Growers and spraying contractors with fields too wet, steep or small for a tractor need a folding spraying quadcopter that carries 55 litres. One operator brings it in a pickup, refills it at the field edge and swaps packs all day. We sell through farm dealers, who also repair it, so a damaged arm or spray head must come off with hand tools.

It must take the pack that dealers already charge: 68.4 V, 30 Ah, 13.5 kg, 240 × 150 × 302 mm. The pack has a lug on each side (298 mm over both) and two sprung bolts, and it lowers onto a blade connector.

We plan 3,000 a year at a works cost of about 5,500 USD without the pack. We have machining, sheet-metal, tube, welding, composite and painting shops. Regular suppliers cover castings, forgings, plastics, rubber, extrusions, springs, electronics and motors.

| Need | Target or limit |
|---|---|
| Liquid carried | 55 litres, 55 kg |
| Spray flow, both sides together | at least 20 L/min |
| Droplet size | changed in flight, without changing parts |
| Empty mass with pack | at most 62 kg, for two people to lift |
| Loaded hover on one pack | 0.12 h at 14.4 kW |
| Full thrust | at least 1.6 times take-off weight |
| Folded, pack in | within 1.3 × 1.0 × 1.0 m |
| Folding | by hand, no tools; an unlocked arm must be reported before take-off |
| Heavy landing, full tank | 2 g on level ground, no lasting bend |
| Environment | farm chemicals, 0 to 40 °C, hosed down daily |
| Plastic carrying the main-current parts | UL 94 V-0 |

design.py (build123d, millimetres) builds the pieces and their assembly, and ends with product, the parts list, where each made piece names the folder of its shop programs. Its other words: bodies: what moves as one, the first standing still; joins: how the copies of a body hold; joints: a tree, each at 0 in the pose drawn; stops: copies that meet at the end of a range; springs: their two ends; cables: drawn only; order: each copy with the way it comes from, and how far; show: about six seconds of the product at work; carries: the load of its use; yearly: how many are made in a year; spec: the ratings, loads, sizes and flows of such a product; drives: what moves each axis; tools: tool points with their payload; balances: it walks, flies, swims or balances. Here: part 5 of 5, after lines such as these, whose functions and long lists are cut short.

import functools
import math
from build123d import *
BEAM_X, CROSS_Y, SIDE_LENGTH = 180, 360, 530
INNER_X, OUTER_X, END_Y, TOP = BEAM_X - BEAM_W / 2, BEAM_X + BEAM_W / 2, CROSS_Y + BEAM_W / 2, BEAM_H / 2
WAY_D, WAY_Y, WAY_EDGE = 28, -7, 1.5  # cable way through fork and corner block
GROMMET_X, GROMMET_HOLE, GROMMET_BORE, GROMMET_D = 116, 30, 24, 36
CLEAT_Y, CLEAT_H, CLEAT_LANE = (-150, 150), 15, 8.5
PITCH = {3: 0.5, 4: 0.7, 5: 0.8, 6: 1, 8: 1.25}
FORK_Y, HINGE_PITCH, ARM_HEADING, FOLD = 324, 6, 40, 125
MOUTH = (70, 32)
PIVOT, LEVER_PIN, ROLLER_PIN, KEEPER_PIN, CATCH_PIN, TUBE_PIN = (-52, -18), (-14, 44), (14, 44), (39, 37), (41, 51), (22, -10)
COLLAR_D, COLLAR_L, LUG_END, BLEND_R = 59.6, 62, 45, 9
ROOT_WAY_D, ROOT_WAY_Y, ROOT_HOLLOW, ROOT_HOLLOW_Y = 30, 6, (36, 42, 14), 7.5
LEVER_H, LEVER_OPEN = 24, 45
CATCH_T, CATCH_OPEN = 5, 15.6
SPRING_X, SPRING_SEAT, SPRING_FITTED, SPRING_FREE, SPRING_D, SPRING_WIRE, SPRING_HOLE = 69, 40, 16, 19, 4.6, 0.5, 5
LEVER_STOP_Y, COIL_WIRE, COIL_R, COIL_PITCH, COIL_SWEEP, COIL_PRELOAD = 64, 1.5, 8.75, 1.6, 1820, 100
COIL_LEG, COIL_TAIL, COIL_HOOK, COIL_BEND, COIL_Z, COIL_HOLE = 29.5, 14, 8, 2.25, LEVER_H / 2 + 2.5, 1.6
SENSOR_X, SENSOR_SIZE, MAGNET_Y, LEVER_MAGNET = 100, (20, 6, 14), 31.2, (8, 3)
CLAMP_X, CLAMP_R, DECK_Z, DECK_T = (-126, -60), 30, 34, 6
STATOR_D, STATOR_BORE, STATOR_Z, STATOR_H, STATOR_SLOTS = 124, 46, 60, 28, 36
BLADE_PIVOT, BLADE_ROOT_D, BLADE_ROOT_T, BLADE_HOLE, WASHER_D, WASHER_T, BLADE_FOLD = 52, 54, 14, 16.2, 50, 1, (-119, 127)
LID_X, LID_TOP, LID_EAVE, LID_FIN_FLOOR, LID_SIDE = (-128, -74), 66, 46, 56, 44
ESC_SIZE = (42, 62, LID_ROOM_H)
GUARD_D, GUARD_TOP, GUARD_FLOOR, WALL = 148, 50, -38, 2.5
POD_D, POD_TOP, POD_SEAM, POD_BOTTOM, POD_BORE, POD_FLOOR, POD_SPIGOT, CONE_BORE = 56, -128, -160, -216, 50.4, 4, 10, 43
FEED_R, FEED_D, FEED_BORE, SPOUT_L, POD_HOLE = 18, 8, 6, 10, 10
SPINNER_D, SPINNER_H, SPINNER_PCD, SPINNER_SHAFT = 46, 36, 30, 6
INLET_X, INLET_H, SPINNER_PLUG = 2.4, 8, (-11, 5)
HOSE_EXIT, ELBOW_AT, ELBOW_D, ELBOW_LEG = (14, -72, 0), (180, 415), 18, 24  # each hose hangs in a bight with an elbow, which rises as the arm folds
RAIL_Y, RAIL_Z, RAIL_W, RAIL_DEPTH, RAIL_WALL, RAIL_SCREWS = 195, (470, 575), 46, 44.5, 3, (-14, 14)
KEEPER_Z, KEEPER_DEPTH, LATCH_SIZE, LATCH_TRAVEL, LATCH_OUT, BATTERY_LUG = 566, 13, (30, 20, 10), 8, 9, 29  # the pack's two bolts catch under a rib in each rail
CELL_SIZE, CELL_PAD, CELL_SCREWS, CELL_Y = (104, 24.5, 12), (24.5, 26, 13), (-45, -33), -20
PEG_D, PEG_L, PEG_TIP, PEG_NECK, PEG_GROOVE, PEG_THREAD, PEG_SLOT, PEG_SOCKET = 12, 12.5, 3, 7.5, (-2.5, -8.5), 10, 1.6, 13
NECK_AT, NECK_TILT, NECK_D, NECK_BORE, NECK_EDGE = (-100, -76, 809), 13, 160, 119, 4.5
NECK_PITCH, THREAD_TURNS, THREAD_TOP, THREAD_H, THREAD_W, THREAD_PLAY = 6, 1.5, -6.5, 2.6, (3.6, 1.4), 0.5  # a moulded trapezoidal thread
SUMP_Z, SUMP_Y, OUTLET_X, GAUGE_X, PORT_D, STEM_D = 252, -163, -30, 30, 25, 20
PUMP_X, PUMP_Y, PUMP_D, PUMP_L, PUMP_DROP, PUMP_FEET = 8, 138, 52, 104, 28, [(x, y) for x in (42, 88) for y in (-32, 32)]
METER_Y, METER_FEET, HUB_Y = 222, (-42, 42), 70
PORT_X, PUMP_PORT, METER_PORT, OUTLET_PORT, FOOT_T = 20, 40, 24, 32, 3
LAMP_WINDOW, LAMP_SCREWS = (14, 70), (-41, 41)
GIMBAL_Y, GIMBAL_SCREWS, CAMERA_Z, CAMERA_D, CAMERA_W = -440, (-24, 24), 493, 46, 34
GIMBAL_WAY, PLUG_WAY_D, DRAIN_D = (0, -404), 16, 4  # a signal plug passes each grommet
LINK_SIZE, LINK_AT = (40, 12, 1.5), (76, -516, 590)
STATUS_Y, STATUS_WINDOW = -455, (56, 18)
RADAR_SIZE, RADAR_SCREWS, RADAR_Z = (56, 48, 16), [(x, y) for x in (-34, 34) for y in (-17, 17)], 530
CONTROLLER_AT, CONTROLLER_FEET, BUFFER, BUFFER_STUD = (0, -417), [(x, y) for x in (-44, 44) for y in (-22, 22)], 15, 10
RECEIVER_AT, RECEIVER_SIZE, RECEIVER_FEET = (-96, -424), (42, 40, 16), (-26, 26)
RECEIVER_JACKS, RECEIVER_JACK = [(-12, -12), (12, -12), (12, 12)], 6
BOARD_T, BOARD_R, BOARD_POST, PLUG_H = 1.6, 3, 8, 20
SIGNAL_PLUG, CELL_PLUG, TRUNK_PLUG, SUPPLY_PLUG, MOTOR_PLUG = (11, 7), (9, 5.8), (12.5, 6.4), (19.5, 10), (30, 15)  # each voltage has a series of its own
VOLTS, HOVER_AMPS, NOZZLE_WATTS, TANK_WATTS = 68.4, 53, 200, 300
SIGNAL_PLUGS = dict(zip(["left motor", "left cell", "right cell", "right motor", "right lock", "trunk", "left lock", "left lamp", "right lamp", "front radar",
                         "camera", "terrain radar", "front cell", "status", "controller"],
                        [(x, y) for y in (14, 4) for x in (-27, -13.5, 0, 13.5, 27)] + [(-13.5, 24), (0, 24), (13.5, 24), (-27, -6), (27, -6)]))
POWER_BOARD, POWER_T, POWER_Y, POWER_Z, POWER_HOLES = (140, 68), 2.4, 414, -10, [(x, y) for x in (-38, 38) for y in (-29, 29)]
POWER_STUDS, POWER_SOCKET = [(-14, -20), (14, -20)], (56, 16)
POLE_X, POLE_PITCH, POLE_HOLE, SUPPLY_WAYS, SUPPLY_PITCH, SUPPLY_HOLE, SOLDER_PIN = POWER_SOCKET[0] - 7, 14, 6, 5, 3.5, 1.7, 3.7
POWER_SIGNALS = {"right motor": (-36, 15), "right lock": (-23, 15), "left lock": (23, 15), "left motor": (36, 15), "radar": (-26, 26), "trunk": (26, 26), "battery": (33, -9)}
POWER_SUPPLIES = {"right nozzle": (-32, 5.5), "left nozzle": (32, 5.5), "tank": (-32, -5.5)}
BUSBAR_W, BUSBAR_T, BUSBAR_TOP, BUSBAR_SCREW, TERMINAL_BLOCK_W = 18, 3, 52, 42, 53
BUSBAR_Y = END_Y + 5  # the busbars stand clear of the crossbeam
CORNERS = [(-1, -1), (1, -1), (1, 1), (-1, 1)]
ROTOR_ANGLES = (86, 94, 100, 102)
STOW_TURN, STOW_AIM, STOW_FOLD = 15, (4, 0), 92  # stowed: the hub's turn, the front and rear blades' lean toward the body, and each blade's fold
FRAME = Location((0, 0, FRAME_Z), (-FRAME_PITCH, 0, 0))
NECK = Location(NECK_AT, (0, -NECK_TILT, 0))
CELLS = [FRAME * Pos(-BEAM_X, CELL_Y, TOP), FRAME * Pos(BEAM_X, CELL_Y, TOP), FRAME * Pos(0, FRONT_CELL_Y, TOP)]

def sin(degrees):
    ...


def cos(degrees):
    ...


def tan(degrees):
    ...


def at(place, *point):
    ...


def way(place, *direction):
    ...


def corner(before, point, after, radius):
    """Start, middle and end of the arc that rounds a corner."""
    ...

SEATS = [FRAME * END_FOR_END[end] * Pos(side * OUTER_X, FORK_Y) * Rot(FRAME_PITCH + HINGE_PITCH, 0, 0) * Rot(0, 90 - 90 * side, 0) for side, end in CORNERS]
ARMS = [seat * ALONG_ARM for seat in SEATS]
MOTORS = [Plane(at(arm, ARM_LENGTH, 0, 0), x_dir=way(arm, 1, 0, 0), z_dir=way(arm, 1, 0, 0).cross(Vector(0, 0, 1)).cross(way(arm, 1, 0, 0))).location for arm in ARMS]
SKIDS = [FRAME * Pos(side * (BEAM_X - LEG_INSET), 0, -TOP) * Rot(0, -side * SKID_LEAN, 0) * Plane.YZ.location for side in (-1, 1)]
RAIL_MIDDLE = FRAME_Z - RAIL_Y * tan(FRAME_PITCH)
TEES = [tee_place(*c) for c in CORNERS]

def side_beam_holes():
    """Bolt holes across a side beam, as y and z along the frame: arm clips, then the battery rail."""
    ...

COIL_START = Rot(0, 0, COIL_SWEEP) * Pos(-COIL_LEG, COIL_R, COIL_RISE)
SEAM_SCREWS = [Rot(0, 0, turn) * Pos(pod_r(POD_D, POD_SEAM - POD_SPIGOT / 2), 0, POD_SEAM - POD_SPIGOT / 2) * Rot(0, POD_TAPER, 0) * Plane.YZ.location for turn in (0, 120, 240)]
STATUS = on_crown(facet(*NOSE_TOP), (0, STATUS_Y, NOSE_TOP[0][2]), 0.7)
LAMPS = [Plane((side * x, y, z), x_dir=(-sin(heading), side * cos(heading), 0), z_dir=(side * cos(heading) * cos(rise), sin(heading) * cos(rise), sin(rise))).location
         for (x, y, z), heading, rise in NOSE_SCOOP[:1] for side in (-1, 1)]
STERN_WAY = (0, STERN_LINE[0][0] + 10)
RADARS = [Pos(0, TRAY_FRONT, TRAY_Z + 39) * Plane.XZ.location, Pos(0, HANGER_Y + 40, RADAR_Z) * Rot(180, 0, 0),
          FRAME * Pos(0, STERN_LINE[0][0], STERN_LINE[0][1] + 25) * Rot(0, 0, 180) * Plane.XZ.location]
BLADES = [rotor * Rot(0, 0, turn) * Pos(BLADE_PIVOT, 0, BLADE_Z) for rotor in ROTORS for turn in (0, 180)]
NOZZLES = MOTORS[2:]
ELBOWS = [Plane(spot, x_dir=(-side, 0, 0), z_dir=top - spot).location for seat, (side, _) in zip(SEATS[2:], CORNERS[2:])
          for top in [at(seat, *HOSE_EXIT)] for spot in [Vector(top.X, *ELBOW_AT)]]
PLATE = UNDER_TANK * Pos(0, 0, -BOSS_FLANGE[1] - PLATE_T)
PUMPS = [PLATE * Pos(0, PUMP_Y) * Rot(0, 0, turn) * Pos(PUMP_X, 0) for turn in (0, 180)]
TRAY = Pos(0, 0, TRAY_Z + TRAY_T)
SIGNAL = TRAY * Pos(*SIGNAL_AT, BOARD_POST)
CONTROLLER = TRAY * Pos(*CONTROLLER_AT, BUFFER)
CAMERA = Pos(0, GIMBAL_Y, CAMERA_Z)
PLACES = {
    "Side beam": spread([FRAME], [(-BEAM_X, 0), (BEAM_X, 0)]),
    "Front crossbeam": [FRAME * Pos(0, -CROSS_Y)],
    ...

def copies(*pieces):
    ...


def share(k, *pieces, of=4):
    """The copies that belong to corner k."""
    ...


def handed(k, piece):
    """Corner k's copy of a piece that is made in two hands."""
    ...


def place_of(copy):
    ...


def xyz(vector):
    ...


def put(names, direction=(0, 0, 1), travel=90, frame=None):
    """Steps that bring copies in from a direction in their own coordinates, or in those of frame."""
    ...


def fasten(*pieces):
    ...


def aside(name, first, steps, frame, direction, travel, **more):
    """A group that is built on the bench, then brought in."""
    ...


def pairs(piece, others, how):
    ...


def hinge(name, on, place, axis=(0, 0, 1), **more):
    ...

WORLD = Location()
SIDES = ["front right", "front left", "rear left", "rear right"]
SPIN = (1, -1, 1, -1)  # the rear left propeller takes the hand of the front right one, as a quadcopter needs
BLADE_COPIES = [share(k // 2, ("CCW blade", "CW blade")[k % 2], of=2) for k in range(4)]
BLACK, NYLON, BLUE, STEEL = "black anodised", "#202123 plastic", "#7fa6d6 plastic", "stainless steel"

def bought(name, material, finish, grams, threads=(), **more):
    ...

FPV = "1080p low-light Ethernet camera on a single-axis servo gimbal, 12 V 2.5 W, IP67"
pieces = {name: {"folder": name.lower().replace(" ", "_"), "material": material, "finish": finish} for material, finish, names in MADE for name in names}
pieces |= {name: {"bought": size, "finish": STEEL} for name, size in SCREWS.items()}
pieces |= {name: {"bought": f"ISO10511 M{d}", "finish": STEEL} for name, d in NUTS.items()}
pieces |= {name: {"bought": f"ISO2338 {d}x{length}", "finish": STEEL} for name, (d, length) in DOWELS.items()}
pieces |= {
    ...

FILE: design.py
    "Antenna": bought("helical RTK antenna on an M4 mast", "PC", NYLON, 30, [(True, 4, (0, 0, 0), (0, 0, -8))]),
    "Head lamp": bought("twin LED spotlight 12 V 3 W, IP67", "aluminium", BLACK, 40, [(False, 3, (0, y, -WALL), (0, y, -WALL - 8)) for y in LAMP_SCREWS]),
    "Status lamp": bought("self-adhesive LED status panel 12 V 0.5 W", "PC", "#16202e plastic", 12),
    "Gimbal": bought(FPV, "aluminium", "grey anodised", 110),
    "Camera": bought(FPV, "aluminium", BLACK, 70),
}
pieces["Tank peg"]["threads"] = [{"male": True, "d": 8, "pitch": PITCH[8], "from": [0, 0, 2], "to": [0, 0, PEG_THREAD]}]
pieces["Nozzle cone"]["threads"] = [{"male": False, "d": 3, "pitch": PITCH[3], "from": xyz(at(screw, 0, 0, (POD_BORE - POD_D) / 2)), "to": xyz(at(screw, 0, 0, (CONE_BORE - POD_D) / 2))}
                                    for screw in SEAM_SCREWS]

bodies = {"frame": ["Side beam-1"], "camera": ["Camera-1"], "cap": copies("Tank cap", "Cap gasket", "Vent"), "battery": ["Battery-1"]}

joints = [hinge("camera", "frame", CAMERA, (1, 0, 0), range=[0, 90]),
          {**hinge("cap", "frame", NECK, range=[0, 1080], pitch=NECK_PITCH, comes_out=True), "type": "screw"},
          {**hinge("battery", "frame", Pos(0, RAIL_Y, RAIL_MIDDLE), range=[0, 320], comes_out=True, holds_by=["Battery latch-1", "Battery rail-1"],
                   after={"right latch": LATCH_TRAVEL, "left latch": LATCH_TRAVEL}), "type": "slide"}]
for name, latch in zip(("right latch", "left latch"), copies("Battery latch")):
    bodies[name] = [latch]
    joints.append({**hinge(name, "battery", place_of(latch), (-1, 0, 0), range=[0, LATCH_TRAVEL], holds_by=[latch, "Battery-1"]), "type": "slide"})
drives = [{"joint": "camera", "by": ["Gimbal-1", "Camera-1"], "rated": 0.1, "peak": 0.2, "speed": 90}]
stops, springs, stow = [], [], []
for k, (side, arm) in enumerate(zip(SIDES, ARMS)):
    n = k + 1
    bodies[f"{side} arm"] = share(k, "Arm root", "Tube pin", "Lock sensor", "Lock roller", "Roller axle", "Keeper pin", "Motor base", "Clamp screw", "Index screw", "Stator carrier", "Carrier screw", "Stator",
                                  "Bearing outer ring", "Bearing spring", "Speed controller", "Controller lid", "Lid screw", "Arm lamp", "Motor guard", "Guard screw") + [handed(k, "arm tube")]
    bodies[f"{side} lever"] = share(k, "Lock lever", "Lever sleeve", "Lever magnet", "Lever spring", "Catch pin", "Catch spring")
    bodies[f"{side} catch"] = share(k, "Release catch")
    bodies[f"{side} rotor"] = share(k, "Rotor shaft", "Bearing inner ring", "Bearing spacer", "Shaft retainer", "Shaft screw", "Rotor bell", "Magnet ring", "Blade hub", "Hub screw", "Friction washer",
                                    "Blade bush", "Blade spring", "Hub strap", "Blade washer", "Blade bolt", "Blade nut")
    # Before an arm is folded, its blades are laid back along it.
    lean = SPIN[k] * (STOW_AIM[k > 1] - STOW_TURN)
    stow.append({f"{side} rotor": 90 - ROTOR_ANGLES[k] + SPIN[k] * STOW_TURN, f"{side} blade 1": lean + STOW_FOLD, f"{side} blade 2": lean - STOW_FOLD})
    joints += [
        hinge(f"{side} arm", "frame", arm * Pos(*PIVOT), (0, 0, -1), range=[0, FOLD], holds_by=[f"Lock roller-{n}", f"Lock lever-{n}"],
              after={**stow[k], f"{side} catch": CATCH_OPEN, f"{side} lever": LEVER_OPEN}),
        hinge(f"{side} lever", "frame", arm * Pos(*LEVER_PIN), range=[0, LEVER_OPEN], holds_by=[f"Release catch-{n}", f"Keeper pin-{n}"], after={f"{side} catch": CATCH_OPEN}),
        hinge(f"{side} catch", f"{side} lever", arm * Pos(*CATCH_PIN), (0, 0, -1), range=[0, CATCH_OPEN]),
        hinge(f"{side} rotor", f"{side} arm", MOTORS[k] * Pos(0, 0, STATOR_Z)),
    ]
    for b, blade in enumerate(BLADE_COPIES[k]):
        bodies[f"{side} blade {b + 1}"] = [blade, blade.replace("-", " core-")]
        joints.append(hinge(f"{side} blade {b + 1}", f"{side} rotor", BLADES[2 * k + b], range=sorted(SPIN[k] * a for a in BLADE_FOLD), holds_by=[share(k, "Friction washer")[2 * b + 1], blade]))
    stops += [{"joint": f"{side} {joint}", "at": angle, "between": [f"{a}-{n}", f"{b}-{n}"]} for joint, angle, a, b in (
        ("arm", 0, "Arm root", "Hinge fork"), ("lever", 0, "Lock lever", "Lock roller"), ("lever", LEVER_OPEN, "Lock lever", "Lever stop"), ("catch", CATCH_OPEN, "Release catch", "Lock lever"))]
    springs.append({"copy": f"Catch spring-{n}", "from": [f"{side} lever", xyz(at(arm, SPRING_X, SPRING_SEAT))], "to": [f"{side} catch", xyz(at(arm, SPRING_X, SPRING_SEAT + SPRING_FITTED))]})
    coil = PLACES["Lever spring"][k]
    springs.append({"copy": f"Lever spring-{n}", "from": ["frame", xyz((coil * COIL_START).position)], "to": [f"{side} lever", xyz(at(coil, COIL_TAIL, COIL_R, -COIL_HOOK))]})
    drives.append({"joint": f"{side} rotor", "by": [f"Stator-{n}", f"Magnet ring-{n}"], "rated": 20, "peak": 40, "speed": 14400})  # 270 N of thrust take 17 N m at 1750 rpm, 490 N take 31 N m at 2360
for k, side in enumerate(SIDES[2:]):
    bodies[f"{side} arm"] += share(k, "Nozzle flange", "Flange screw", "Flange nut", "Nozzle stalk", "Nozzle cone", "Nozzle pod", "Nozzle motor", "Pod screw", "Seam screw", of=2)
    bodies[f"{side} disc"] = share(k, "Nozzle rotor", "Spray disc", "Disc washer", "Disc screw", of=2)
    bodies[f"{side} pump"] = [f"Impeller-{k + 1}"]
    joints += [hinge(f"{side} disc", f"{side} arm", PLACES["Nozzle rotor"][k]), hinge(f"{side} pump", "frame", PLACES["Impeller"][k] * Pos(0, 0, 30))]
    drives += [{"joint": f"{side} disc", "by": [f"Nozzle motor-{k + 1}", f"Nozzle rotor-{k + 1}"], "rated": 0.15, "peak": 0.3, "speed": 60000},  # 0.15 N m spin 12 L/min at 3700 rpm, or 4.4 L/min at 10000
               {"joint": f"{side} pump", "by": [f"Pump-{k + 1}", f"Impeller-{k + 1}"], "rated": 0.2, "peak": 0.4, "speed": 42000}]

joins = [
    *[[f"{piece}-{k + 1}", handed(k, "arm tube"), how] for k in range(4) for piece, how in (("Arm root", "glue"), ("Lock sensor", "glue"), ("Motor base", "clamp"))],
    *pairs("Tube pin", "Arm root", "press"), *pairs("Roller axle", "Arm root", "press"), *pairs("Keeper pin", "Arm root", "press"),
    *pairs("Catch pin", "Lock lever", "press"), *pairs("Lever magnet", "Lock lever", "glue"),
    *pairs("Lever sleeve", "Lock lever", "press"), *pairs("Lever stop", "Hinge fork", "press"),
    *[[dowel, handed(k, "corner block"), "press"] for k in range(4) for dowel in share(k, "Fork dowel")],
    *[[handed(k, "corner block"), beam, "glue"] for k, (side, end) in enumerate(CORNERS) for beam in (f"Side beam-{1 + (side > 0)}", ("Front crossbeam-1", "Rear crossbeam-1")[end > 0])],
    *pairs("Stator", "Stator carrier", "glue"), *pairs("Magnet ring", "Rotor bell", "glue"), *pairs("Bearing outer ring", "Stator carrier", "press")[::2],
    *pairs("Bearing inner ring", "Rotor shaft", "press"), *pairs("Speed controller", "Controller lid", "glue"), *pairs("Arm lamp", "Controller lid", "glue"),
    *pairs("Nozzle flange", "Nozzle stalk", "glue"), *pairs("Nozzle cone", "Nozzle stalk", "glue"), *pairs("Skid pad", "Skid", "glue"), *pairs("Peg boss", "Load cell", "rests"),
    *pairs("Plate boss", "Tank", "weld"), *pairs("Peg boss", "Tank", "weld"), *pairs("Tank pin", "Load cell", "snap"),
    *pairs("Port bush", "Tank", "press"), ["Outlet filter-1", "Port bush-1", "snap"], ["Level gauge-1", "Port bush-2", "snap"], *pairs("Vent", "Tank cap", "snap"),
    *pairs("Cap gasket", "Tank cap", "press"), *pairs("Status lamp", "Nose cover", "glue"),
    *[join for plug in ("Front signal plug", "Cell plug", "Front trunk plug") for join in pairs(plug, "Signal board", "solder")],
    *[join for plug in ("Motor plug", "Supply plug", "Rear signal plug", "Rear trunk plug", "Board terminal") for join in pairs(plug, "Power board", "solder")],
    *[[sleeve, ("Side beam-1", "Side beam-2", "Front crossbeam-1")[k // len(side_beam_holes())], "glue"] for k, sleeve in enumerate(copies("Crush sleeve"))],
    *pairs("Long crush sleeve", "Rear crossbeam", "glue"), *pairs("Tray grommet", "Nose shell", "snap"),
    *pairs("Tail grommet", "Tail shell", "snap"), *pairs("Nose seal", "Nose shell", "glue"), *pairs("Tail seal", "Tail shell", "glue"), *pairs("Bay seal", "Battery socket", "glue"),
    *pairs("Link antenna", "Nose shell", "glue"), *pairs("CCW blade", "CCW blade core", "overmould"), *pairs("CW blade", "CW blade core", "overmould"),
    *[[grommet, ("Front crossbeam-1", "Rear crossbeam-1")[k > 3], "snap"] for k, grommet in enumerate(copies("Grommet"))],
]

# Frame, landing gear, electronics, arms, nozzles, covers, tank, propellers, battery
BELOW = (0, 0, -1)
order = [
    {"put": ["Front crossbeam-1"]}, *put(["Left corner block-1"], (1, 0, 0)), *put(["Right corner block-1"], (-1, 0, 0)), *put("Side beam", (0, 1, 0)),
    *aside("rear end", ["Rear crossbeam-1"], put(["Left corner block-2"], (1, 0, 0)) + put(["Right corner block-2"], (-1, 0, 0)), FRAME, (0, 1, 0), 90),
    *put("Crush sleeve"), *put("Long crush sleeve"), *fasten("Beam screw", "Grommet", "Cable cleat", "Cleat screw", "Fork dowel"),
    *[step for k, side in enumerate(SIDES) for step in aside(f"{side} fork", share(k, "Hinge fork"), fasten(share(k, "Lever stop")), SEATS[k], (1, 0, 0), 90)],
    *fasten("Fork screw", "Stop screw"),
    *put("Arm clip", (1, 0, 0)), *fasten("Clip bolt", "Clip nut", "Load cell", "Cell bolt", "Battery rail", "Rail bolt", "Rail nut"),
    *put("Leg socket", BELOW, frame=FRAME), *fasten("Socket screw"),
]
for k in (0, 1):
    order += aside(f"skid {k + 1}", [f"Skid-{k + 1}"], [{"put": share(k, "Skid pad", of=2), "along": f"Skid-{k + 1}"}], SKIDS[k], (0, -1, 0), 60)
order += [*fasten("Leg bolt", "Leg nut"), *put(["Tee half-1", "Tee half-3"], travel=30), *put(["Tee counterpart-2", "Tee counterpart-4"], BELOW, 30),
          *put("Front crossbar", BELOW, 30, TEES[0]), *put("Rear crossbar", BELOW, 30, TEES[2]),
          *put(["Tee half-2", "Tee half-4"], travel=30), *put(["Tee counterpart-1", "Tee counterpart-3"], BELOW, 30), *fasten("Tee bolt", "Tee nut")]
order += aside("nose shell", ["Nose shell-1"], put("Head lamp", BELOW, 15) + fasten("Lamp screw", "Link antenna"), FRAME, (0, -1, 0), 60)
order += aside("tray", ["Avionics tray-1"], fasten(["Radar-1"], share(0, "Radar screw", of=3), "Damper", "Board post", "Cover post"), WORLD, (0, 0, 1), 120)
order += aside("terrain radar", ["Terrain radar bracket-1"], fasten(["Radar-2"], share(1, "Radar screw", of=3)), FRAME, (0, 1, 0), 30)
order += fasten("Tray bolt", "Tray nut", "Tray grommet", "Flight controller", "Controller screw", "Receiver", "Receiver screw")
order += aside("signal board", ["Signal board-1"], fasten("Front signal plug", "Cell plug", "Front trunk plug"), WORLD, (0, 0, 1), 100) + fasten("Signal board screw", "Antenna")
order += put(["Gimbal-1", "Camera-1"], BELOW, 110) + fasten("Gimbal screw") + put(copies("Battery socket", "Socket contact"))
order += put("Bay seal", BELOW, 20) + put("Tail shell", BELOW) + fasten("Tail grommet")
order += aside("rear radar", ["Rear radar bracket-1"], fasten(["Radar-3"], share(2, "Radar screw", of=3)), FRAME, BELOW, 30) + fasten("Tail bolt", "Tail nut")
order += aside("power board", ["Power board-1"], fasten("Motor plug", "Supply plug", "Rear signal plug", "Rear trunk plug", "Board terminal", "Busbar", "Stud washer", "Stud screw"), FRAME, (0, 0, 1), 90)
order += fasten("Power board screw", "Busbar screw")
for k, side in enumerate(SIDES):
    own = functools.partial(share, k)
    outer, inner = own("Bearing outer ring"), own("Bearing inner ring")
    motor = put([outer[0], inner[0]], BELOW) + put(own("Bearing spring")) + put(own("Stator"))
    motor += aside(f"{side} shaft", own("Rotor shaft"), put([outer[1], inner[1]], BELOW) + put(own("Bearing spacer"), BELOW), MOTORS[k], (0, 0, 1), 90)
    motor += put(own("Shaft retainer"), BELOW) + fasten(own("Shaft screw"))
    motor += aside(f"{side} bell", own("Rotor bell"), put(own("Magnet ring"), BELOW), MOTORS[k], (0, 0, 1), 70) + fasten(own("Blade hub"), own("Hub screw"))
    unit = aside(f"{side} lid", own("Controller lid"), put(own("Speed controller"), BELOW) + fasten(own("Arm lamp")), MOTORS[k], (0, 0, 1), 30) + fasten(own("Lid screw"))
    unit += aside(f"{side} motor", own("Stator carrier"), motor, MOTORS[k], (0, 0, 1), 50) + fasten(own("Carrier screw"))
    steps = put(own("Lock roller"), (0, 1, 0)) + put(own("Roller axle")) + aside(f"{side} tube", [handed(k, "arm tube")], put(own("Lock sensor"), (-1, 0, 0), 150), ARMS[k], (1, 0, 0), 90) + put(own("Tube pin"))
    steps += aside(f"{side} power unit", own("Motor base"), unit, MOTORS[k], (1, 0, 0), 90) + fasten(own("Index screw"), own("Clamp screw"))
    lever = fasten(own("Lever sleeve"), own("Catch spring")) + put(own("Lever magnet"), BELOW, 12) + put(own("Release catch"), (0, 1, 0)) + put(own("Catch pin")) + put(own("Lever spring"))
    order += aside(f"{side} lever", own("Lock lever"), lever, SEATS[k], (1, 0, 0), 90) + put(own("Hinge pin")[1:]) + put(own("Hinge shim"), (1, 0, 0))
    order += [{"group": f"{side} arm", "steps": [{"put": own("Arm root")}, *steps]},
              {"put": [f"@{side} arm"], "path": [xyz(way(ARMS[k], *move)) for move in ((-0.5, -9, 0), (0.2, -10, 0), (6, -80, 0))]}, *put(own("Hinge pin")[:1] + own("Keeper pin"))]
order += fasten("Pin washer", "Pin screw") + put(["Motor guard-1", "Motor guard-2"], BELOW)
for k, side in enumerate(SIDES[2:]):
    own = functools.partial(share, k, of=2)
    order += aside(f"{side} guard", [f"Motor guard-{k + 3}"], put(own("Nozzle flange"), BELOW) + fasten(own("Flange screw"), own("Flange nut")), NOZZLES[k], BELOW, 90)
order += fasten("Guard screw") + put("Nozzle stalk", BELOW, 20) + put("Nozzle cone", BELOW, 20)
for k, side in enumerate(SIDES[2:]):
    own = functools.partial(share, k, of=2)
    steps = put(own("Nozzle motor", "Nozzle rotor")) + fasten(own("Pod screw")) + put(own("Spray disc"), BELOW) + fasten(own("Disc washer"), own("Disc screw"))
    order += aside(f"{side} pod", own("Nozzle pod"), steps, NOZZLES[k], BELOW, 20)
order += fasten("Seam screw") + put("Hose elbow", (-1, 0, 0)) + put("Nose seal", frame=FRAME) + put("Tail seal")
order += aside("nose cover", ["Nose cover-1"], put("Status lamp", BELOW, 20), FRAME, (0, 0, 1), 130) + fasten("Nose screw") + put("Tail cover") + fasten("Tail screw")
order += [{"group": "tank", "steps": [
    {"put": ["Tank-1"]}, *put("Plate boss", BELOW), *put("Peg boss", BELOW, 20), *put("Tank peg", BELOW, 15),
    *put("Port bush", BELOW), *put("Outlet filter", BELOW), *put("Level gauge", BELOW, 400),
    *put("Pump plate", BELOW), *fasten("Plate screw"), *[step for k in (1, 2) for step in put([f"Pump-{k}", f"Impeller-{k}"], BELOW, 30, PLATE)], *fasten("Flowmeter", "Cable hub", "Pump screw")]},
    {"put": ["@tank"], "path": [xyz(way(FRAME, 0, 0, PEG_L + 1)), [0, 0, 560]]}, *put(copies("Tank pin")[:2], travel=40), {"put": ["Tank pin-3"], "path": [[60, 0, 0], [0, 0, -420]]}]
order += aside("cap", ["Tank cap-1"], put("Cap gasket", BELOW) + fasten("Vent"), NECK, (0, 0, 1), 4 * NECK_PITCH, lead=NECK_PITCH, at=list(NECK_AT))
order += put("Blade bush", travel=30) + put(copies("Friction washer")[::2], travel=30)
for blade in copies("CCW blade", "CW blade"):
    order += aside(f"moulded {blade}", [blade.replace("-", " core-")], put([blade], travel=30), place_of(blade), (0, 0, 1), 30)
for layer in (copies("Friction washer")[1::2], "Blade spring", "Hub strap", "Blade washer"):
    order += put(layer, travel=30)
order += put("Blade nut", (1, 0, 0), 35) + fasten("Blade bolt") + put(copies("Battery", "Battery latch"), travel=330)


def cable(d, finish, *runs):
    """A cable through corner points, each run given as (body, place, points); its corners are rounded to over three diameters."""
    spots = [(body, at(place, *point)) for body, place, points in runs for point in points]
    ways = [(b[1] - a[1]).normalized() for a, b in zip(spots, spots[1:])]
    through = [[spots[0][0], xyz(spots[0][1]), xyz(ways[0])]]
    for k in range(1, len(spots) - 1):
        start, _, end = corner(spots[k - 1][1], spots[k][1], spots[k + 1][1], BEND * d)
        through += [[spots[k][0], xyz(start), xyz(ways[k - 1])], [spots[k + 1][0], xyz(end), xyz(ways[k])]]
    return {"d": d, "finish": finish, "through": through + [[spots[-1][0], xyz(spots[-1][1]), xyz(ways[-1])]]}


def in_frame(*points):
    return "frame", FRAME, points


def in_world(*points):
    return "frame", WORLD, points


def through_hinge(k, across, up):
    """The corner at which a lane of the arm's bore meets the same lane of the fork's cable way."""
    y = ROOT_WAY_Y + across
    return f"{SIDES[k]} arm", ARMS[k], [((WAY_Y + across - MOUTH[1] - y * cos(ARM_HEADING)) / sin(ARM_HEADING), y, up)]


def slack(k, across, up, phase):
    """Three loose turns inside the tube, then the lane through the hinge: they pay out 85 mm, of which folding takes 70."""
    turns = [(SLACK_X - SLACK_STEP * n, SLACK_R * cos(phase + 90 * n), SLACK_R * sin(phase + 90 * n)) for n in range(13)]
    return (f"{SIDES[k]} arm", ARMS[k], [*turns, (COLLAR_L, ROOT_WAY_Y + across, up)]), through_hinge(k, across, up)


def to_rear(name, high=44):
    x, y = (POWER_SIGNALS | POWER_SUPPLIES)[name]
    return in_frame((x, POWER_Y + y, high), (x, POWER_Y + y, POWER_Z + POWER_T + PLUG_H))


def to_front(name, high=664):
    top = at(SIGNAL, *SIGNAL_PLUGS[name], BOARD_T + PLUG_H)
    return in_world((top.X, top.Y, high), tuple(top))


def to_receiver(x, y, high):
    top = at(TRAY * Pos(*RECEIVER_AT), x, y, RECEIVER_SIZE[2] + RECEIVER_JACK)
    return in_world((top.X, top.Y, high), tuple(top))


def into_tail(x, z, name, high=44):
    return in_frame((x, END_Y + 20, z), (x, END_Y + 20, high)), to_rear(name, high)


def into_nose(x, z, name, high=668):
    inside = at(FRAME, x, -END_Y - 20, z)
    return in_world(tuple(inside), (inside.X, inside.Y, high)), to_front(name, high)


# Supply rails
#   68.4 V (75.6 V full), 210 A in loaded hover: battery, blade socket, two busbars, power board. The battery's switch and its protection cut all drives.
#   12 V, 3 x 1 A: a converter on the power board and two on the signal board, which the trunk cable feeds through a 2 A fuse.
#   3.3 V, 50 mA: a regulator on each board, for its processor and the load cells.
# Loads
#   Rotor motors: speed controller in each motor base, three phase leads; two 8 AWG silicone leads to a 150 A plug (53 A in hover, 145 A for seconds) and a CAN lead.
#   Arm lamps plug into their speed controllers. The motors are sensorless and have no brake.
#   Nozzle motors: own drivers, a four-core lead each (68 V, 3 A on an 8 A fuse, and CAN), plugged at the motor and at the power board.
#   Pumps, flowmeter, level gauge: own drivers, leads to the tank's cable hub, a five-core cable from there to the power board (68 V for the pumps, 12 V for the sensors, CAN).
#   Arm-lock switches, load cells, lamps, camera, radars: a four-core lead each to the nearer board. Receiver and RTK antennas: to the flight controller.
#   The camera's video goes by its own Ethernet lead to the receiver, which has two link antennas inside the nose shell.
# Both boards are conformally coated, all their plugs lock, and the fuses are sand-filled and break 1500 A.
# Leads and hose wear a braided sleeve through each hinge, and each hose end has an ear clamp; they are drawn bare
SLACK_X, SLACK_STEP, SLACK_R = 560, 30, 17
BEND, LEAD, HOSE = 3.2, "black rubber", "#d9dcd8 plastic"
ESC_FACE, ESC_Z = (sum(LID_X) + ESC_SIZE[0]) / 2, DECK_Z + 8
cables = []
for k, (side, end) in enumerate(CORNERS):
    arm, hand, x = f"{SIDES[k]} arm", SIDES[k].split()[1], side * GROMMET_X
    for pole in (1, -1):
        z, pin = 3.6 * pole * side * end, POWER_Y - end * POWER_SOCKET[1] + POLE_PITCH / 2 * pole * side
        start = (arm, MOTORS[k], [(ESC_FACE, 4 * pole, ESC_Z), (-44, 4 * pole, ESC_Z), (-44, 4 * pole, -6)]), *slack(k, -4, 8 * pole, 135 * pole)
        lane = x - side * end * 3.6
        along = [(side * (136 + 4 * pole), -313, z), (side * (142 + 4 * pole), -262, -44), (side * (BEAM_X + CLEAT_LANE * pole), -195, -34),
                 (side * (BEAM_X + CLEAT_LANE * pole), 234 - 4 * pole, -34), (side * (146 + 4 * pole), 270, -39), (lane, 330, z)] if end < 0 else [(lane, 313, z)]
        cables.append(cable(6.5, LEAD, *start, in_frame(*along, (lane, pin, z), (side * (POWER_SOCKET[0] + 32), pin, POWER_Z + POWER_T + MOTOR_PLUG[1] / 2))))
    cables += [cable(4, LEAD, (arm, MOTORS[k], [(ESC_FACE, y, ESC_Z), (-y / tan(angle), y, ESC_Z), (-y / tan(angle), y, STATOR_Z - 5)])) for y, angle in ((-17, -20), (16, 20), (23, 30))]
    start = (arm, MOTORS[k], [(ESC_FACE, -11, ESC_Z), (-48, -11, ESC_Z), (-48, -11, 6)]), *slack(k, 7, 6, 45)
    cables.append(cable(4, LEAD, *start, in_frame((x, end * 323, 9)), *(into_tail if end > 0 else into_nose)(x, 9, f"{hand} motor")))
    bight = [(SENSOR_X + SENSOR_SIZE[0] / 2, 20, 0), (175, 20, 0), (175, 4, 19), (20, 4, 19), (-15, ROOT_WAY_Y + 10, 0)]
    lane = x - side * end * 9
    cables.append(cable(3, LEAD, (arm, ARMS[k], bight), through_hinge(k, 10, 0), in_frame((lane, end * 327, 0)), *(into_tail(lane, 0, f"{hand} lock", 50) if end > 0 else into_nose(lane, 0, f"{hand} lock", 662))))
    lamp = LAMPS[side > 0]
    if end < 0:
        top = at(lamp, 0, 30, -26)
        cables.append(cable(3, LEAD, ("frame", lamp, [(0, 30, -WALL - 10), (0, 30, -26)]), in_world((top.X, top.Y, 660)), to_front(f"{hand} lamp", 660)))
        cables.append(cable(3, LEAD, ("frame", CELLS[k], [(0, -CELL_SIZE[0] / 2, 6)]), in_frame((side * 176, -198, 34), (side * 145, -226, 33), (x - side * 9, -330, 0)), *into_nose(x - side * 9, 0, f"{hand} cell", 658)))
        cables.append(cable(3, LEAD, ("frame", PLACES["Antenna"][k], [(-side * 4, 0, 22)]), in_world((side * 130, -330, 672), (side * 20, CONTROLLER_AT[1] + 26, 672)), ("frame", CONTROLLER, [(side * 20, 26, 28)])))
    else:
        top, elbow = POD_BOTTOM + POD_FLOOR + SPINNER_H, ELBOWS[k - 2]
        stalk = [(SPINNER_PLUG[0], 0, top + SPINNER_PLUG[1]), (SPINNER_PLUG[0], 0, top + 11), (-5.1, 0, top + 21), (-5.1, 0, -14)]
        cables.append(cable(4.5, LEAD, (arm, MOTORS[k], stalk), *slack(k, 7, -6, -45), in_frame((x, 323, -9)), *into_tail(x, -9, f"{hand} nozzle", 38)))
        cables.append(cable(10, HOSE, (arm, MOTORS[k], [(INLET_X, 0, top + INLET_H), (INLET_X, 0, 0)]), (arm, ARMS[k], [(190, 0, 0), (COLLAR_L, ROOT_WAY_Y, 0)]), through_hinge(k, 0, 0),
                            ("frame", SEATS[k], [HOSE_EXIT]), ("frame", elbow, [(0, 0, ELBOW_LEG)])))
        cables.append(cable(10, HOSE, ("frame", elbow, [(ELBOW_LEG, 0, 0), (64, 0, 0)]),
                            ("frame", PLATE, [(side * 145, METER_Y + 58, -PUMP_DROP), (side * PORT_X, METER_Y + 58, -PUMP_DROP), (side * PORT_X, METER_Y + METER_PORT, -PUMP_DROP)])))
        cables.append(cable(12, HOSE, ("frame", PLATE, [(side * PORT_X, METER_Y - METER_PORT, -PUMP_DROP), (side * PORT_X, PUMP_Y + PUMP_PORT, -PUMP_DROP)])))
        cables.append(cable(12, HOSE, ("frame", PLATE, [(side * PORT_X, PUMP_Y - PUMP_PORT - y, -PUMP_DROP) for y in (0, 18)]),
                            ("frame", PLACES["Outlet filter"][0], [(side * 9, OUTLET_PORT + y, -11.5) for y in (16, 0)])))
        cables.append(cable(4, LEAD, ("frame", PLATE, [(side * 83, PUMP_Y - PUMP_D / 2 + 7, -14), (side * 83, HUB_Y + 8, -12), (side * 35, HUB_Y + 8, -12)])))
cables += [
    cable(3, LEAD, ("frame", PLATE, [(0, METER_Y - 16, -8), (0, HUB_Y + 16, -8)])),
    cable(3, LEAD, ("frame", PLACES["Level gauge"][0], [(0, 15, -8), (0, 32, -8)]), ("frame", PLATE, [(GAUGE_X - 4, HUB_Y - 16, -8)])),
    cable(4.5, LEAD, ("frame", PLATE, [(-35, HUB_Y - 8, -12), (-140, HUB_Y - 8, -12)]), in_world((-140, 236, 370), (-134, 280, 480)), in_frame((-GROMMET_X - 9, 325, 0)),
          *into_tail(-GROMMET_X - 9, 0, "tank", 34)),
    cable(4, LEAD, *[(body, place, points[::-1]) for body, place, points in into_nose(GROMMET_X, -9, "trunk", 674)[::-1]],
          in_frame((GROMMET_X, -325, -9), (132, -262, -50), (BEAM_X - CLEAT_LANE, -190, -40), (BEAM_X - CLEAT_LANE, 240, -40), (142, 274, -46), (GROMMET_X + 9, 330, 0)), *into_tail(GROMMET_X + 9, 0, "trunk", 34)),
    cable(3, LEAD, in_frame((0, BUSBAR_Y, BUSBAR_SCREW), (0, END_Y + 20, BUSBAR_SCREW)), to_rear("battery", BUSBAR_SCREW)),
    cable(3, LEAD, ("frame", RADARS[2], [(0, RADAR_SIZE[1] / 2, 8)]), in_frame((*STERN_WAY, -18), (0, POWER_Y + POWER_BOARD[1] / 2 + 5, -18), (0, POWER_Y + POWER_BOARD[1] / 2 + 5, 30)), to_rear("radar", 30)),
    cable(3, LEAD, ("frame", RADARS[0], [(0, RADAR_SIZE[1] / 2, 6), (0, 38, 6)]), to_front("front radar", 674)),
    cable(3, LEAD, ("frame", RADARS[1], [(0, RADAR_SIZE[1] / 2, 8)]), in_world((3, GIMBAL_WAY[1], RADAR_Z - 8), (3, GIMBAL_WAY[1], 609), (3, GIMBAL_WAY[1] + 21, 609), (3, GIMBAL_WAY[1] + 21, 652)), to_front("terrain radar", 652)),
    cable(3, LEAD, in_world((-3, GIMBAL_Y + 20, 560), (-3, GIMBAL_WAY[1], 560), (-3, GIMBAL_WAY[1], 609), (-3, GIMBAL_WAY[1] + 21, 609), (-3, GIMBAL_WAY[1] + 21, 656)), to_front("camera", 656)),
    cable(3, LEAD, in_world((0, GIMBAL_Y + 20, 568), (0, GIMBAL_WAY[1] + 3, 568), (0, GIMBAL_WAY[1] + 3, 612), (0, GIMBAL_WAY[1] + 23, 612), (0, GIMBAL_WAY[1] + 23, 661)), to_receiver(*RECEIVER_JACKS[2], 661)),
    *[cable(2, LEAD, ("frame", antenna, [(0, 0, LINK_SIZE[2]), (0, 0, 14)]), in_world((antenna.position.X, -476, 668)), to_receiver(*jack, 668))
      for antenna, jack in zip(PLACES["Link antenna"], RECEIVER_JACKS)],
    cable(3, LEAD, ("frame", CELLS[2], [(0, -CELL_SIZE[0] / 2, 6), (0, -CELL_SIZE[0] / 2 - 16, 6)]), to_front("front cell")),
    cable(3, LEAD, ("frame", STATUS, [(20, STATUS_WINDOW[1] / 2 + 4, -6), (20, 26, -6)]), to_front("status", 682)),
    cable(4, LEAD, ("frame", CONTROLLER, [(43, -9, 13), (58, -9, 13), (58, -9, 42)]), to_front("controller", 656)),
    cable(3, LEAD, ("frame", CONTROLLER, [(-43, -9, 13), (-52, -9, 13)]), ("frame", TRAY * Pos(*RECEIVER_AT), [(0, -2, 32), (0, -2, RECEIVER_SIZE[2])])),
]

running = {f"{side} rotor": 2160 * spin for side, spin in zip(SIDES, SPIN)} | {f"{side} {unit}": 2880 for side in SIDES[2:] for unit in ("disc", "pump")}
flows = [{"of": "water", "bar": bar, "in": xyz(at(place, *start)), "out": xyz(at(place, *end)), "bore": bore} for place, start, end, bar, bore in (
    (PLACES["Outlet filter"][0], (0, 0, 10), (9, OUTLET_PORT - 2, -11.5), 0.06, 7),
    (PUMPS[0], (PORT_X - PUMP_X, 2 - PUMP_PORT, -PUMP_DROP), (PORT_X - PUMP_X, PUMP_PORT - 2, -PUMP_DROP), 1.5, 3),
    (PLACES["Nozzle motor"][0], (INLET_X, 0, SPINNER_H + INLET_H - 1), (FEED_R, 0, 1 - SPOUT_L), 1.5, 5))]


def on_all(joint, angle):
    return {f"{side} {joint}": angle for side in SIDES}


product = {
    "name": "Folding spraying quadcopter, 55 litres",
    "yearly": 3000,
    "pieces": pieces,
    "bodies": bodies,
    "joins": joins,
    "joints": joints,
    "stops": stops,
    "springs": springs,
    "drives": drives,
    "tools": [{"on": "Tank-1", "at": [0, -55, 540], "payload_kg": 55}],
    "balances": True,
    "cables": cables,
    "order": order,
    "carries": [{"on": ["Tank-1"], "newtons": 540}],
    "show": [
        {"move": running | {"camera": 60}, "seconds": 3, "steady": True},
        {"move": {joint: running.get(joint, 0) + angle for state in stow for joint, angle in state.items()} | on_all("catch", CATCH_OPEN) | {"camera": 0}, "seconds": 1},
        {"move": on_all("lever", LEVER_OPEN), "seconds": 0.5},
        *[{"move": {f"{side} arm": FOLD for side in pair}, "seconds": 1.2} for pair in (SIDES[2:], SIDES[:2])],
    ],
    "spec": {"grams": 55000, "size": [None, None, 840], "volts": VOLTS, "watts": 14400, "run_hours": 0.12, "flows": flows},
}
